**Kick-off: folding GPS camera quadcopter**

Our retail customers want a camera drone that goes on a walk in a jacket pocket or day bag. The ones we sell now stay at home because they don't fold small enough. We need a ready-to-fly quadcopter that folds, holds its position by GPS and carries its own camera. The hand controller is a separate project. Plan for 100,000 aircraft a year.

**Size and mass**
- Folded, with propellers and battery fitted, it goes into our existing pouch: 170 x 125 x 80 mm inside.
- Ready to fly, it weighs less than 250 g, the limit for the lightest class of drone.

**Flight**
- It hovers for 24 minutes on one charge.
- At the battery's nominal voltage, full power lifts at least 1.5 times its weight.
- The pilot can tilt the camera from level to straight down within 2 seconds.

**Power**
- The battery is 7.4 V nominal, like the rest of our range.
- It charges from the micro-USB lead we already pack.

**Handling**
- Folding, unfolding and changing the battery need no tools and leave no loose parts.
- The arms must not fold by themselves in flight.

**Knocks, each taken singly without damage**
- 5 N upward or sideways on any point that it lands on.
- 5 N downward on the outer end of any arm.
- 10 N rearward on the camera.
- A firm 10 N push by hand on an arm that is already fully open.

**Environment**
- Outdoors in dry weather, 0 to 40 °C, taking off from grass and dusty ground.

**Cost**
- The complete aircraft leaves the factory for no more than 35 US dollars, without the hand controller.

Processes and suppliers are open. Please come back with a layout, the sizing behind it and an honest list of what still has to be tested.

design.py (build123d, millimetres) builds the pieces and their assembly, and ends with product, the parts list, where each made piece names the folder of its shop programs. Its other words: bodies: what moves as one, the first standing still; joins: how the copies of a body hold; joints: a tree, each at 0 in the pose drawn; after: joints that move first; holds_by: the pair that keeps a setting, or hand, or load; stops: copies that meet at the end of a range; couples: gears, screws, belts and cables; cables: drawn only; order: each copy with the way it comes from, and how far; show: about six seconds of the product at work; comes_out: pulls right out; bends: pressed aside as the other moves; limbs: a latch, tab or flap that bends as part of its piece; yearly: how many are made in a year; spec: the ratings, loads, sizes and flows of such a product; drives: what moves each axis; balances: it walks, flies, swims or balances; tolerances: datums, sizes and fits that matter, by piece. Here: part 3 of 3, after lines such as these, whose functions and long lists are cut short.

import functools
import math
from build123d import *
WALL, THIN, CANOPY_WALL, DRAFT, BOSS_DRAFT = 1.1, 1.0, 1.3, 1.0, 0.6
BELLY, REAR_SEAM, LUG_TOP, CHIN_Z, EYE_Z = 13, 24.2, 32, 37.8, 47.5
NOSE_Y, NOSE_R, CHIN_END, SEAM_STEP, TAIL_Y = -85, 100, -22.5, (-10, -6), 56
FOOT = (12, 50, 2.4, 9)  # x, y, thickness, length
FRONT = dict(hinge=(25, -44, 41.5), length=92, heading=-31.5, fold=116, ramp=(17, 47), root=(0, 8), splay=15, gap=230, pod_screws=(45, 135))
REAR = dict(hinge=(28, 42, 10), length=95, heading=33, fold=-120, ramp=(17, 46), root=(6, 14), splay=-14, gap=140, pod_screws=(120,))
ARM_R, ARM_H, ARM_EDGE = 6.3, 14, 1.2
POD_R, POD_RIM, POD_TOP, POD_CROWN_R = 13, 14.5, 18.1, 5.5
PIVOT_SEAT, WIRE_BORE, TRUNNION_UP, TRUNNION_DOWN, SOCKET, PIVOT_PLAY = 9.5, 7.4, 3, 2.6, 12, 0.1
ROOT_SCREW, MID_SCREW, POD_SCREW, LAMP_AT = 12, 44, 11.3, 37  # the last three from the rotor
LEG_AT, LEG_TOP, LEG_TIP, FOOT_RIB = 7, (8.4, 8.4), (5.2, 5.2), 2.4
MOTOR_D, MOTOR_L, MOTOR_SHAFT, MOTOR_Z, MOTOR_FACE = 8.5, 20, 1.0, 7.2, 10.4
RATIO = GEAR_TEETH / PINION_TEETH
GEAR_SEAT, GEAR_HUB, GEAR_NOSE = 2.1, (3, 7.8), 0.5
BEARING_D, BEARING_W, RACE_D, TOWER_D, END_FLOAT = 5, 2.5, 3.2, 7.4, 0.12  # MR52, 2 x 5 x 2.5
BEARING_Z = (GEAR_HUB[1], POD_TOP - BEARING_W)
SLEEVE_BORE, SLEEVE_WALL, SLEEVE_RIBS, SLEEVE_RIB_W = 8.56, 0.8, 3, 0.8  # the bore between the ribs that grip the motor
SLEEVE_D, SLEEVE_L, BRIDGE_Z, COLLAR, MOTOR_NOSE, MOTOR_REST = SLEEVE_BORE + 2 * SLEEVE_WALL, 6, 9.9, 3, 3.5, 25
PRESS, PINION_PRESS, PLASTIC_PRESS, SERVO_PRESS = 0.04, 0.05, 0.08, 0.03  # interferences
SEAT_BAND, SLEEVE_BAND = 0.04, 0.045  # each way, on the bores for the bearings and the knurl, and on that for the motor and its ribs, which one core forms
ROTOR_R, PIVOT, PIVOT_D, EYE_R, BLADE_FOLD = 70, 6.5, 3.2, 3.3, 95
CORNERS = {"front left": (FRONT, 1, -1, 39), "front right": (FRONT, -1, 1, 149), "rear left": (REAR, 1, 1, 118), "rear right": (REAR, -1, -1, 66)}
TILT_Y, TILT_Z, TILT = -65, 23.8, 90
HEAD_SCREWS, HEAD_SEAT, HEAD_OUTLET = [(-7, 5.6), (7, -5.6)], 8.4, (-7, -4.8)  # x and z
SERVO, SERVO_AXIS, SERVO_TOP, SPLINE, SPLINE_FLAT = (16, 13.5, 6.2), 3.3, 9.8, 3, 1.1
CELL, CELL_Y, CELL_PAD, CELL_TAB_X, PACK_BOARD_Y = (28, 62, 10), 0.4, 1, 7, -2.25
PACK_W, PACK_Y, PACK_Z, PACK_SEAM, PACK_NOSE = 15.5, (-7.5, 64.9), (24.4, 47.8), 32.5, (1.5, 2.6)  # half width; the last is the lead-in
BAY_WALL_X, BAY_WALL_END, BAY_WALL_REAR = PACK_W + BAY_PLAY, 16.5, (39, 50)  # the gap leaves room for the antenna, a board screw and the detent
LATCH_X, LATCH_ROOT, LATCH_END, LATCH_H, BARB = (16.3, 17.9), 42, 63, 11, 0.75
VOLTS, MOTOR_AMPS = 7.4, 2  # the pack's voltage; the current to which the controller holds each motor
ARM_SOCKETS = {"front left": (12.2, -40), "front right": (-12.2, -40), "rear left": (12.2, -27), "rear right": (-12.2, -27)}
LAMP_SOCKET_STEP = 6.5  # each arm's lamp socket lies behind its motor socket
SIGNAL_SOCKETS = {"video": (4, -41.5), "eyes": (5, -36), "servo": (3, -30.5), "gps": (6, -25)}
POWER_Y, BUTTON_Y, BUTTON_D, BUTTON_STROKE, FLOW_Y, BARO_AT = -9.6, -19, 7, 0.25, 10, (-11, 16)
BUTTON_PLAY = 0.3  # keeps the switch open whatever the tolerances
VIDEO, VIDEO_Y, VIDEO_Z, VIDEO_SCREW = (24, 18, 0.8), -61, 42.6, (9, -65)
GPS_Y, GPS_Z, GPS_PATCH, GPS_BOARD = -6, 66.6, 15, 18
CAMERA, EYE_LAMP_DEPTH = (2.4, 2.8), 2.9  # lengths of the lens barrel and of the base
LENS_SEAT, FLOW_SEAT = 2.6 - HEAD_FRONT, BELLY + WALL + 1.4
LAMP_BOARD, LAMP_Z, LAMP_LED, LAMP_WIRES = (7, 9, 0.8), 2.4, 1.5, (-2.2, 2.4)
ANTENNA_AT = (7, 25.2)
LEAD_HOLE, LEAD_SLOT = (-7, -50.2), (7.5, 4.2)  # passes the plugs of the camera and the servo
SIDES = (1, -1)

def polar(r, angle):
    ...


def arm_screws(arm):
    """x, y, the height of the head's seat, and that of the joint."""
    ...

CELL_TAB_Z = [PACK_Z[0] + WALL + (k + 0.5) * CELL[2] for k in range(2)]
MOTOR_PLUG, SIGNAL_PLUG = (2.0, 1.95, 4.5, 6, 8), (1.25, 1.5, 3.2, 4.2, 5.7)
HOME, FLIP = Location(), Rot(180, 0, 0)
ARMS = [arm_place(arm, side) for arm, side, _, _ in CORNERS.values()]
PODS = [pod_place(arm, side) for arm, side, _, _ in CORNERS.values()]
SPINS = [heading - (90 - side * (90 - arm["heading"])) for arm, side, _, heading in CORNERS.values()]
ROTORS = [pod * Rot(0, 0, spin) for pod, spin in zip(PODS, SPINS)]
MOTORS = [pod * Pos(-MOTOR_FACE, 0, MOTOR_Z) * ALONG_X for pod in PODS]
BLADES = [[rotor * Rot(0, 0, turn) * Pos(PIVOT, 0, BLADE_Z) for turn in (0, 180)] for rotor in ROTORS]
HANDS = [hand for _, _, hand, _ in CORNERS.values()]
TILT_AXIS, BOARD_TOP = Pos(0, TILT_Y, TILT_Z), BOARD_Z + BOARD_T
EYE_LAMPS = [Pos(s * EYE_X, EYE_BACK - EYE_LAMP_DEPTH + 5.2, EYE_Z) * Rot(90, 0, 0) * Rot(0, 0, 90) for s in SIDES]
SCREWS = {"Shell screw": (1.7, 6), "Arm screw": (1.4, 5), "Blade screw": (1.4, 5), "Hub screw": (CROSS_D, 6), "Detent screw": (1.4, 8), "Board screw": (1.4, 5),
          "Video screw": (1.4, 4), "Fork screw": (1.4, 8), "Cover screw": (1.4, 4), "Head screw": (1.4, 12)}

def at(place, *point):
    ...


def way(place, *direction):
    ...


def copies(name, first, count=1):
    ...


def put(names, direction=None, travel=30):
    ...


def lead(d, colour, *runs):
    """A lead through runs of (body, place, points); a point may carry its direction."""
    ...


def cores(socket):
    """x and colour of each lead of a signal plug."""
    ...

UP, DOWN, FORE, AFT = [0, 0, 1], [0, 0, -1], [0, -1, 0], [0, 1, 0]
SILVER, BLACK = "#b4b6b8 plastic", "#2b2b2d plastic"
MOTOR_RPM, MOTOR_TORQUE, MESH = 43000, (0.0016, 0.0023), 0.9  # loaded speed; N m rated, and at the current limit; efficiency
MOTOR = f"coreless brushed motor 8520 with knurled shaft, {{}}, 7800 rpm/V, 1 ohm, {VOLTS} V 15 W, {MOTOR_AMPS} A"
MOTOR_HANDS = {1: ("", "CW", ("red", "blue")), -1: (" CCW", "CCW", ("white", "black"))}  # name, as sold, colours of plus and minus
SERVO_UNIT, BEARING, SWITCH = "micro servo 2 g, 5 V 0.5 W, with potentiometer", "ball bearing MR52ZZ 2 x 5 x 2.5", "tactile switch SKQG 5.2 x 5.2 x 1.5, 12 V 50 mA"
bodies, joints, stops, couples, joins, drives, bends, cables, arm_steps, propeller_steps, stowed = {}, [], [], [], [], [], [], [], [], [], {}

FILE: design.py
for k, (corner, (arm, side, hand, _)) in enumerate(CORNERS.items()):
    n, kind, frame, pod = k + 1, "Front arm" if arm is FRONT else "Rear arm", ARMS[k], PODS[k]
    top, cover, link, outward = f"{kind}-{k % 2 + 1}", f"{kind} cover-{k % 2 + 1}", f"{corner} arm", way(frame, 1, 0, 0)
    outer, inner = copies("Bearing outer ring", 2 * k + 1, 2), copies("Bearing inner ring", 2 * k + 1, 2)
    pair_of = copies("Blade A" if hand > 0 else "Blade B", 2 * HANDS[:k].count(hand) + 1, 2)
    suffix, _, colours = MOTOR_HANDS[hand]
    can, armature = (f"{name}{suffix}-{HANDS[:n].count(hand)}" for name in ("Motor", "Motor rotor"))
    screws = copies("Arm screw", 1 + sum(len(arm_screws(before)) for before, *_ in list(CORNERS.values())[:k]), len(arm_screws(arm)))
    bodies[link] = [top, cover, f"Motor carrier-{n}", can, f"Lamp board-{n}", *outer, *screws]
    bodies[f"{corner} rotor"] = [f"Rotor shaft-{n}", f"Crown gear-{n}", f"Hub-{n}", f"Clamp plate-{n}", f"Hub screw-{n}", *inner, *copies("Blade screw", 2 * k + 1, 2)]
    bodies[f"{corner} motor"] = [armature, f"Pinion-{n}"]
    # To stow, the hub stands across the arm and both blades point back, splayed a little away from the body
    stowed[corner] = {f"{corner} rotor": round((90 + side * arm["splay"] - SPINS[k] + 180) % 360 - 180, 1), f"{corner} blade 1": 90, f"{corner} blade 2": -90}
    fold = side * arm["fold"]
    joints += [{"name": f"{corner} fold", "type": "hinge", "on": "frame", "moves": link, "at": at(frame, 0, 0, ARM_H / 2), "axis": UP, "range": sorted((0, fold)), "holds_by": [f"Detent-{n}", top],
                "lifted": True},
               {"name": f"{corner} rotor", "type": "hinge", "on": link, "moves": f"{corner} rotor", "at": at(pod, 0, 0, ARM_H), "axis": UP},
               {"name": f"{corner} motor", "type": "hinge", "on": link, "moves": f"{corner} motor", "at": at(MOTORS[k], 0, 0, 0), "axis": outward}]
    stops += [{"joint": f"{corner} fold", "at": end, "between": [top, "Lower shell-1"]} for end in (0, fold)]
    for b, blade in enumerate(pair_of):
        name = f"{corner} blade {b + 1}"
        bodies[name] = [blade]
        # A blade swings free: the hand stows it and spin flings it straight
        joints.append({"name": name, "type": "hinge", "on": f"{corner} rotor", "moves": name, "at": at(BLADES[k][b], 0, 0, 0), "axis": UP, "range": [-BLADE_FOLD, BLADE_FOLD], "holds_by": "hand"})
        stops += [{"joint": name, "at": s * BLADE_FOLD, "between": [blade, f"Hub-{n}"]} for s in SIDES]
    couples.append({"follows": f"{corner} motor", "drive": f"{corner} rotor", "ratio": -RATIO, "between": [f"Pinion-{n}", f"Crown gear-{n}"]})
    drives.append({"joint": f"{corner} rotor", "by": [can, armature], "rated": round(MOTOR_TORQUE[0] * RATIO * MESH, 4), "peak": round(MOTOR_TORQUE[1] * RATIO * MESH, 4),
                   "speed": round(MOTOR_RPM * 6 / RATIO), "brake": False})
    bends.append([f"Detent-{n}", top])
    # Gear and pinion sit on knurls, and the bearings lie between the carrier's shoulders, the gear and the hub.
    joins += [[f"Motor carrier-{n}", top, "press"], [can, f"Motor carrier-{n}", "press"], [f"Pinion-{n}", armature, "press"], [f"Crown gear-{n}", f"Rotor shaft-{n}", "press"],
              [f"Lamp board-{n}", cover, "glue"], *([ring, f"Motor carrier-{n}", "press"] for ring in outer),
              *(join for use in ("Arm", "Arm lamp") for join in ([f"{use} socket-{n}", "Main board-1", "solder"], [f"{use} plug-{n}", f"{use} socket-{n}", "press"]))]
    # The mesh is greased before the cover goes on
    arm_steps += [{"group": f"{corner} motor", "steps": [put([can, armature]), put(f"Pinion-{n}", outward, 10)]},
                  {"group": f"{corner} shaft", "steps": [put(f"Rotor shaft-{n}"), put(f"Crown gear-{n}", UP, 25)]},
                  {"group": f"{corner} carrier", "steps": [put(f"Motor carrier-{n}"), put([outer[0], inner[0]], DOWN, 10), put([outer[1], inner[1]], UP, 10),
                                                           put(f"@{corner} motor", way(frame, -1, 0, 0), 15)]},
                  {"group": f"{corner} cover", "steps": [put(cover), put(f"Lamp board-{n}", UP, 12)]},
                  {"group": link, "steps": [put(top), put(f"@{corner} carrier", DOWN), put(f"@{corner} shaft", DOWN), put(f"Hub-{n}", UP, 15), put(f"Hub screw-{n}", way(ROTORS[k], 0, -1, 0), 20),
                                            put(f"@{corner} cover", DOWN), put(screws, DOWN, 60)]}]
    propeller_steps += [put(pair_of, UP, 15), put(f"Clamp plate-{n}", UP, 15), put(copies("Blade screw", 2 * k + 1, 2), UP, 15)]
    # Two motor leads and two lamp leads run along the arm, up through its hollow pivot and out by the gap in its seat. Plus comes first, and ends on pin 1.
    length, (low, high), hinge = arm["length"], arm["root"], Vector(arm["hinge"][:2])
    mirrored = lambda points: [(side * p[0], *p[1:3], *((side * p[3], *p[4:]) if p[3:] else ())) for p in points]
    out, tip = polar(1, arm["gap"]), arm["hinge"][2] + high + TRUNNION_UP
    for pin, colour in enumerate((*colours, "yellow", "green")):
        s, lamp_lead = -SIDES[pin % 2], pin > 1
        d, z, ahead, rise, plug = (0.6, 3.8, 0.6, 1.2, SIGNAL_PLUG) if lamp_lead else (1.0, 4.8, -0.6, 2.4, MOTOR_PLUG)
        start = [(length - LAMP_AT + LAMP_WIRES[0], s * LAMP_WIRES[1], LAMP_Z + LAMP_BOARD[2], 0, 0, 1), (length - MID_SCREW, s * 3.4, 6.6, -1, 0, 0)] if lamp_lead else \
            [(length - MOTOR_FACE - MOTOR_L, s * 2, MOTOR_Z + 1, -1, 0, 0), (length - MID_SCREW, s * 3.4, 8.2, -1, 0, 0)]
        inside = [*start, (ROOT_SCREW + 2, s * 3.2, low + z, -1, 0, 0), (4.6, s * 1.6, low + z, -1, -s * 0.2, 0)]
        apart = 0.6 * s * side * (1 if arm is FRONT else -1)
        aside = hinge + polar(apart, arm["gap"] + 90)
        bore_at, gap_at = aside + out * ahead, aside + out * (SOCKET / 2 + 0.4)
        plug_x, pin_y = abs(ARM_SOCKETS[corner][0]), ARM_SOCKETS[corner][1] + lamp_lead * LAMP_SOCKET_STEP + s * plug[0] / 2
        route = [(bore_at.X, bore_at.Y, tip - 1.5, 0, 0, 1), (gap_at.X, gap_at.Y, tip + rise, out.X, out.Y, 0)]
        if arm is FRONT:
            route += [(plug_x + 2 + apart, -50, 44 + rise, -0.3, 0.4, -1), (plug_x, pin_y - 2, 35, 0, 0.5, -1)]
        else:
            row, lane = tip + rise, BAY_WALL_X + THIN + 1.3 + apart  # behind the bay's wall, and on between the screw boss and the flank
            route += [(21.4, hinge.Y + 4.9 - apart, row, -1, 0, 0), (lane, hinge.Y + 1.4, row, 0, -1, 0), (lane, -4, row, 0, -1, 0), (17.6 + apart, -14, row + 2.4, -0.3, -1, 0.25),
                      (13.6 + apart, pin_y + 2.4, row + 3.6, -0.5, -0.8, 0)]
        cables.append(lead(d, colour, (link, frame, inside), ("frame", HOME, mirrored([*route, (plug_x, pin_y, BOARD_TOP + plug[4], 0, 0, -1)]))))

# The blades are stowed first; the rear arms fold next, so that the front legs can pass behind them
for joint in joints:
    if joint["name"].endswith("fold"):
        corner = joint["name"][:-5]
        rear = corner.replace("front", "rear")
        joint["after"] = {**stowed[corner], **({**stowed[rear], f"{rear} fold": CORNERS[rear][1] * REAR["fold"]} if rear != corner else {})}

# Supply: the 2S pack gives 7.4 V, 10 A at most, through its protection board, the keyed blade header and the 10 A fuse F1 to the main board.
#   7.4 V: four motors by low-side switches Q1 to Q4 with flywheel diodes and gate pull-downs; motor leads to J2 to J5. A stalled motor would take 7.4 A:
#     the processor reads each one's shunt (R16 to R19) through the amplifier U7, holds it to 2 A, 8.7 A in all, and stops all four when one stays at that limit at low duty for 0.2 s.
#   5 V from U5, 0.7 A: video board with both cameras (J6), tilt servo (J8), GPS and compass (J9); arm lamps (J11 to J14) and eye lamps (J7), switched by Q5.
#   3.3 V from U6, 0.1 A: processor, inertial sensor, barometer, radio.
# There are no brakes or encoders. The button starts U5 and the processor holds it on; once it is off, the pull-downs keep the motors off. Pulling the pack isolates all.
PLUG_TOP, (HOLE_X, HOLE_Y), OUTLET = BOARD_TOP + SIGNAL_PLUG[4], LEAD_HOLE, HEAD_OUTLET
VIDEO_REAR, VIDEO_TOP = VIDEO_Y + 8.5, VIDEO_Z + 1.8
plug_y = {name: y for name, (_, y) in SIGNAL_SOCKETS.items()}
cables += [
    *[lead(0.6, colour, ("frame", HOME, [(x, plug_y["video"], PLUG_TOP, 0, 0, 1), (x, plug_y["video"] - 1, 38, 0, -0.2, 1), (x + 1, VIDEO_REAR, VIDEO_TOP, 0, -1, 0)])) for x, colour in cores("video")],
    # The GPS lead is 120 long and lies in a loop in the nose: the top shell lifts 85, or lies beside the body, while it is plugged in
    *[lead(0.6, colour, ("frame", HOME, [(x, plug_y["gps"], PLUG_TOP, 0, 0, 1), (x, -22, 41, 0, 0, 1), (x, -31, 51, 0, -1, 0), (x, -62, 50.6, 0, -1, 0), (x, -66, 54, 0, 0, 1), (x, -61, 57.6, 0, 1, 0),
                                         (x, -26, 57.6, 0, 1, 0), (x, GPS_Y - 7, GPS_Z - 7, 0, 1, 0.2)])) for x, colour in cores("gps")],
    lead(1.0, "orange", ("frame", HOME, [(0, plug_y["servo"], PLUG_TOP, 0, 0, 1), (-3.6, -35, 40, -0.4, -0.7, 0.8), (HOLE_X + 0.8, -45, 45, 0, -1, 0), (HOLE_X + 0.7, HOLE_Y, CHIN_Z, 0, 0, -1)]),
         ("camera", TILT_AXIS, [(OUTLET[0] + 0.7, 9.5, OUTLET[1] - 2, 0, -1, 0), (OUTLET[0] - 0.2, 3.5, OUTLET[1] - 1, -0.2, -1, 0.4), (SERVO_TOP - SERVO[0], -1.5, -2, 0.6, -0.6, 0.5)])),
    lead(1.0, "black", ("frame", HOME, [(HOLE_X - 0.7, VIDEO_REAR, VIDEO_TOP, 0, 1, 0), (HOLE_X - 0.7, HOLE_Y + 1.2, CHIN_Z + 2.5, 0, 0, -1), (HOLE_X - 0.7, HOLE_Y + 1.2, CHIN_Z - 1, 0, 0, -1)]),
         ("camera", TILT_AXIS, [(OUTLET[0] - 0.7, 9.5, OUTLET[1] - 2, 0, -1, 0), (OUTLET[0] - 0.7, 2, OUTLET[1] - 1, 0, -1, 0.2), (-3.5, LENS_SEAT + CAMERA[1], -3, 0.6, -0.8, 0.2)])),
    # The flat lead of the bottom camera
    lead(0.3, "#b06a20", ("frame", HOME, [(3.5, FLOW_Y - 4.25, FLOW_SEAT + 1.4, 0, -1, 0), *((3.7, y, FLOW_SEAT + 1.3, 0, -1, 0) for y in (BUTTON_Y, -43)), (3.7, -45.4, BOARD_TOP, 0, 0, 1),
                                         (5, -45.2, 39, 0, 0, 1), (6.5, VIDEO_REAR, VIDEO_TOP, 0, -1, 0)])),
    *[lead(0.6, colour, ("frame", HOME, [(s * SIGNAL_PLUG[0] * (1.5 + 0.5 * e), plug_y["eyes"], PLUG_TOP, 0, 0, 1), (s * 7, -47, 52 + e, s * 0.4, -1, 0), (s * 17, -66, 49 + 1.5 * e, s * 0.3, -1, -0.3)]),
           ("frame", place, [(1.27 * e, 0, -4, 0, 0, 1)])) for s, place in zip(SIDES, EYE_LAMPS) for e, colour in zip(SIDES, ("red", "black"))],
    *[lead(0.8, colour, ("battery", HOME, [(s * CELL_TAB_X, y, z, 0, -1, 0) for y in (CELL_Y + 0.6, PACK_BOARD_Y + 0.8)])) for z in CELL_TAB_Z for s, colour in zip(SIDES, ("red", "black"))],
    lead(0.8, "grey", ("frame", HOME, [(*ANTENNA_AT, BOARD_TOP, 0, 0, 1), (11, 25.8, BOARD_TOP + 3.4, 1, 0, 0), (19, 19, BOARD_TOP + 1.7, 0, -1, 0), (19, -2, BOARD_TOP + 0.7, 0, -1, 0)])),  # control antenna, free at its end
    lead(0.8, "grey", ("frame", HOME, [(8, VIDEO_Y, VIDEO_Z + VIDEO[2], 0, 0, 1), (7, -68, 48, -0.3, -1, 0), (0, -74, 47.5, -1, 0, 0), (-14, -73, 47.5, -1, 0, 0)])),  # Wi-Fi antenna, free at its end
]

SIGNAL_NAMES = {"Video": 4, "Lamp": 5, "Servo": 3, "GPS": 6}
LATCH_TURN = 4.3
SPIN_UP = {f"{corner} rotor": hand * 1440 for corner, (_, _, hand, _) in CORNERS.items()}
FOLDS = {f"{corner} fold": side * arm["fold"] for corner, (arm, side, _, _) in CORNERS.items()}
BLADES_IN = {name: angle for moves in stowed.values() for name, angle in moves.items() if "blade" in name}


def moulded(name, material, finish, **more):
    return {name: {"folder": name.lower().replace(" ", "_"), "material": material, "finish": finish, **more}}


def bought(name, sold_as, finish, grams):
    return {name: {"bought": sold_as, "finish": finish, "grams": grams}}


product = {
    "name": "Folding GPS camera quadcopter",
    "yearly": 100000,
    "pieces": {name: piece for entry in [
        *[moulded(name, "ABS", SILVER) for name in ("Top shell", "Lower shell", "Back cover", "Power button", "Front arm", "Rear arm", "Front arm cover", "Rear arm cover",
                                                    "Camera fork", "Camera cap", "Head front", "Head rear", "Battery tray", "Battery lid")],
        *[moulded(name, "PA6", BLACK) for name in ("Hub", "Clamp plate")], moulded("Motor carrier", "PA6-GF30", BLACK),
        *[moulded(name, "PA6", "#454547 plastic") for name in ("Blade A", "Blade B")],
        moulded("Visor", "PC", "#101012 plastic"), moulded("Eye lens", "PC", "clear"),
        moulded("Detent", "acetal (POM)", "white plastic", flexible=True), moulded("Crown gear", "acetal (POM)", "white plastic"),
        {"Pinion": {"folder": "pinion", "material": "brass C360", "finish": "brass"}, "Rotor shaft": {"folder": "rotor_shaft", "material": "stainless steel 304", "finish": "stainless steel"}},
        {"Main board": {"folder": "main_board", "material": "FR4", "finish": "blue plastic"}, "Lamp board": {"folder": "lamp_board", "material": "FR4", "finish": "white plastic"}},
        {name: {"bought": f"TAPPING {d}x{length}", "finish": "blackened steel" if name == "Blade screw" else "zinc steel"} for name, (d, length) in SCREWS.items()},
        {"Eye lamp": {"bought": "LED 3", "finish": "clear"}},
        *[bought(name + suffix, MOTOR.format(sense), *look) for suffix, sense, _ in MOTOR_HANDS.values() for name, *look in (("Motor", "nickel steel", 3.6), ("Motor rotor", "copper", 1.4))],
        bought("Bearing outer ring", BEARING, "steel", 0.12), bought("Bearing inner ring", BEARING, "steel", 0.07),
        bought("Servo", SERVO_UNIT, "black plastic", 1.9), bought("Servo output", SERVO_UNIT, "white plastic", 0.1),
        bought("Front camera", "camera module 4K, M7 lens, 3.3 V 0.3 W", "#16261f plastic", 0.6), bought("Bottom camera", "camera module 1080p for optical flow, M7 lens, 3.3 V 0.2 W", "#16261f plastic", 0.6),
        bought("Cell", "lithium polymer pouch cell 102862, 3.7 V 1800 mAh", "aluminium", 33),
        bought("Pack board", "2S pack board with protection chip HY2120, USB charger chip IP2326, thermistor and blade socket, 7.4 V 10 A", "green plastic", 2.2),
        bought("Cell pad", "self-adhesive EVA foam insulator, 1 mm", "black foam", 0.05),
        bought("Power header", "battery blade header, 2 poles, 15 A", "black plastic", 0.9),
        bought("Power switch", SWITCH, "steel", 0.1), bought("Switch plunger", SWITCH, "black plastic", 0.01),
        bought("Video board", "Wi-Fi video module for two cameras, 5 V 1.2 W", "green plastic", 2.4),
        bought("GPS module", "GPS and compass module with 15 mm patch antenna, 5 V 0.15 W", "#c9a27a plastic", 5),
        bought("Foam tape", "double-sided foam tape 14 x 14 x 1", "grey foam", 0.05), bought("Barometer foam", "self-adhesive open-cell foam cap 6.4 x 6.4", "black foam", 0.01),
        bought("Arm socket", "JST PH header B2B-PH-K, 2 pins, 2 A", "white plastic", 0.12), bought("Arm plug", "JST PH plug PHR-2, 2 A", "white plastic", 0.08),
        *[bought(f"{name} {part}", f"Molex PicoBlade {part}, {pins} pins, 1 A", "white plastic", 0.08) for name, pins in {**SIGNAL_NAMES, "Arm lamp": 2}.items() for part in ("socket", "plug")],
    ] for name, piece in entry.items()},
    "bodies": {"frame": ["Lower shell-1"], **bodies,
               "camera": ["Head front-1", "Head rear-1", "Front camera-1", "Servo-1", "Head screw-1", "Head screw-2"],
               "battery": ["Battery tray-1", "Battery lid-1", "Cell-1", "Cell-2", "Cell pad-1", "Pack board-1"],
               "button": ["Power button-1", "Switch plunger-1"]},
    "joins": [*joins,
              *[[f"Eye lens-{n}", "Visor-1", "glue"] for n in (1, 2)], *[[f"Eye lamp-{n}", f"Eye lens-{n}", "glue"] for n in (1, 2)],
              *[[f"Camera cap-{n}", "Camera fork-1", "press"] for n in (1, 2)], ["Servo output-1", "Camera cap-1", "press"],
              ["Front camera-1", "Head front-1", "glue"], ["Bottom camera-1", "Lower shell-1", "glue"],
              ["Foam tape-1", "Back cover-1", "glue"], ["GPS module-1", "Foam tape-1", "glue"], ["Barometer foam-1", "Main board-1", "glue"],
              # The case is welded by ultrasound, and its energy director isn't drawn; the cells are stuck with double-sided tape
              ["Battery lid-1", "Battery tray-1", "weld"], ["Cell-1", "Battery tray-1", "glue"], ["Cell-2", "Cell-1", "glue"], ["Cell pad-1", "Pack board-1", "glue"],
              *[[f"{name}-1", "Main board-1", "solder"] for name in ("Power header", "Power switch", *(f"{n} socket" for n in SIGNAL_NAMES))],
              *[[f"{name} plug-1", f"{name} socket-1", "press"] for name in SIGNAL_NAMES]],
    "joints": [*joints,
               {"name": "camera tilt", "type": "hinge", "on": "frame", "moves": "camera", "at": at(TILT_AXIS, 0, 0, 0), "axis": [1, 0, 0], "range": [0, TILT]},
               # The barbs of the lid's two latches catch 0.5 behind the tail's wall; about 4 N on each pad frees them, and squeezed home they move 0.9
               {"name": "battery", "type": "slide", "on": "frame", "moves": "battery", "at": [0, TAIL_Y, PACK_SEAM], "axis": AFT, "range": [0, TAIL_Y - PACK_Y[0] + 5], "comes_out": True,
                "after": {"left latch": LATCH_TURN, "right latch": LATCH_TURN}, "holds_by": ["Battery lid-1", "Top shell-1"]},
               # The dome of the switch is the return spring.
               {"name": "button", "type": "slide", "on": "frame", "moves": "button", "at": [0, BUTTON_Y, BELLY], "axis": UP, "range": [-BUTTON_PLAY, BUTTON_STROKE], "holds_by": ["Power switch-1", "Switch plunger-1"]}],
    "limbs": [{"name": name, "of": "Battery lid-1", "box": [[min(s * (LATCH_X[0] - 0.4), s * 21), LATCH_ROOT, PACK_SEAM - 1], [max(s * (LATCH_X[0] - 0.4), s * 21), LATCH_END + 1, PACK_SEAM + LATCH_H + 1]],
               "at": [s * sum(LATCH_X) / 2, LATCH_ROOT, PACK_SEAM], "axis": [0, 0, s], "range": [0, LATCH_TURN]} for name, s in (("left latch", 1), ("right latch", -1))],
    "stops": [*stops, {"joint": "battery", "at": 0, "between": ["Battery tray-1", "Lower shell-1"]},
              *({"joint": "camera tilt", "at": end, "between": [half, "Camera fork-1"]} for end, half in ((0, "Head front-1"), (TILT, "Head rear-1"))),
              {"joint": "button", "at": -BUTTON_PLAY, "between": ["Power button-1", "Lower shell-1"]}, {"joint": "button", "at": BUTTON_STROKE, "between": ["Switch plunger-1", "Power switch-1"]}],
    "tolerances": {"Motor carrier": {"features": [*({"at": [-MOTOR_FACE - SLEEVE_L / 2, 0, MOTOR_Z], "d": d, "size": [-SLEEVE_BAND, SLEEVE_BAND]} for d in (MOTOR_D - PLASTIC_PRESS, SLEEVE_BORE)),
                                                  *({"at": [0, 0, z + BEARING_W / 2], "d": BEARING_D - PRESS, "size": [-SEAT_BAND, SEAT_BAND]} for z in BEARING_Z)]},
                   "Crown gear": {"features": [{"at": [0, 0, sum(GEAR_HUB) / 2], "d": GEAR_SEAT - PLASTIC_PRESS, "size": [-SEAT_BAND, SEAT_BAND]}]}},
    "couples": couples,
    "bends": bends,
    "drives": [*drives, {"joint": "camera tilt", "by": ["Servo output-1", "Servo-1"], "rated": 0.012, "peak": 0.02, "speed": 60, "brake": False}],
    "balances": True,
    "cables": cables,
    "order": [*arm_steps,
              {"group": "head front", "steps": [put("Head front-1"), put("Front camera-1", AFT, 20)]},
              {"group": "camera", "steps": [put("Camera fork-1"), put("Camera cap-1", [1, 0, 0]), put("Camera cap-2", [-1, 0, 0]), {"put": ["Servo-1", "Servo output-1"], "path": [[-3.6, 0, 0], [0, 0, -30]]},
                                            put("Head rear-1", AFT), put("@head front", FORE), put(copies("Head screw", 1, 2), AFT)]},
              {"group": "board", "steps": [put("Main board-1"), put(["Power switch-1", "Switch plunger-1"], DOWN, 10),
                                           put(["Power header-1", "Barometer foam-1", *copies("Arm socket", 1, 4), *copies("Arm lamp socket", 1, 4), *(f"{name} socket-1" for name in SIGNAL_NAMES)], UP, 20)]},
              {"group": "visor", "steps": [put("Visor-1"), put(copies("Eye lens", 1, 2), AFT, 15), put(copies("Eye lamp", 1, 2), AFT, 15)]},
              {"group": "back", "steps": [put("Back cover-1"), put("Foam tape-1", DOWN, 15), put("GPS module-1", DOWN, 15)]},
              {"group": "top", "steps": [put("Top shell-1"), put("@back", UP, 20), put(copies("Cover screw", 1, 2), DOWN, 50)]},
              {"group": "pack board", "steps": [put("Pack board-1"), put("Cell pad-1", AFT, 10)]},
              {"group": "pack", "steps": [put("Battery tray-1"), put("Cell-1", UP), put("Cell-2", UP), put("@pack board", UP), put("Battery lid-1", UP)]},
              put("Lower shell-1"), put("@camera", DOWN, 45), put(copies("Fork screw", 1, 2), UP),
              put(["Power button-1", "Bottom camera-1", "Video board-1"], UP, 40), put("@board", UP, 40), put([*copies("Board screw", 1, 4), *copies("Video screw", 1, 2)], UP, 40),
              *[put(f"@{corner} arm", UP, 60) for corner in CORNERS], put(copies("Detent", 1, 4), UP, 40), put(copies("Detent screw", 1, 4), UP, 40), put("@visor", UP, 20),
              put([*copies("Arm plug", 1, 4), *copies("Arm lamp plug", 1, 4), *(f"{name} plug-1" for name in SIGNAL_NAMES)], UP, 45), put("@top", UP, 50), put(copies("Shell screw", 1, 6), DOWN, 70),
              *propeller_steps, put("@pack", AFT, 80)],
    "show": [{"light": True, "seconds": 0.3},
             {"move": {**SPIN_UP, "camera tilt": TILT}, "seconds": 1.6, "steady": True},
             {"move": {**{name: 2 * turn + stowed[name[:-6]][name] for name, turn in SPIN_UP.items()}, "camera tilt": 0}, "seconds": 1.6, "steady": True},
             {"move": BLADES_IN, "seconds": 0.6},
             {"move": {name: angle for name, angle in FOLDS.items() if "rear" in name}, "seconds": 1},
             {"move": {name: angle for name, angle in FOLDS.items() if "front" in name}, "seconds": 1}],
    # Loads: full thrust on a front and a rear rotor; a hard landing; a knock on a leg, a foot, a pod and the camera; a firm hand on each arm against its stop
    "spec": {"grams": 220, "volts": VOLTS, "run_hours": 0.4,
             "loads": [*({"on": f"Hub-{n}", "newtons": 1.2, "way": UP} for n in (1, 3)),
                       *({"on": "Front arm cover-1", "newtons": 5, "way": toward, "at": at(PODS[0], LEG_AT, 0, -FRONT["hinge"][2])} for toward in (UP, way(PODS[0], -1, 0, 0))),
                       {"on": "Lower shell-1", "newtons": 5, "way": [1, 0, 0], "at": [*FOOT[:2], 0]},
                       *({"on": f"{kind}-1", "newtons": 5, "way": DOWN, "at": at(pod, 0, 0, POD_TOP)} for kind, pod in (("Front arm", PODS[0]), ("Rear arm", PODS[2]))),
                       {"on": "Head front-1", "newtons": 10, "way": AFT},
                       *({"joint": f"{corner} fold", "newtons": 10} for corner in ("front left", "rear left"))]},
}
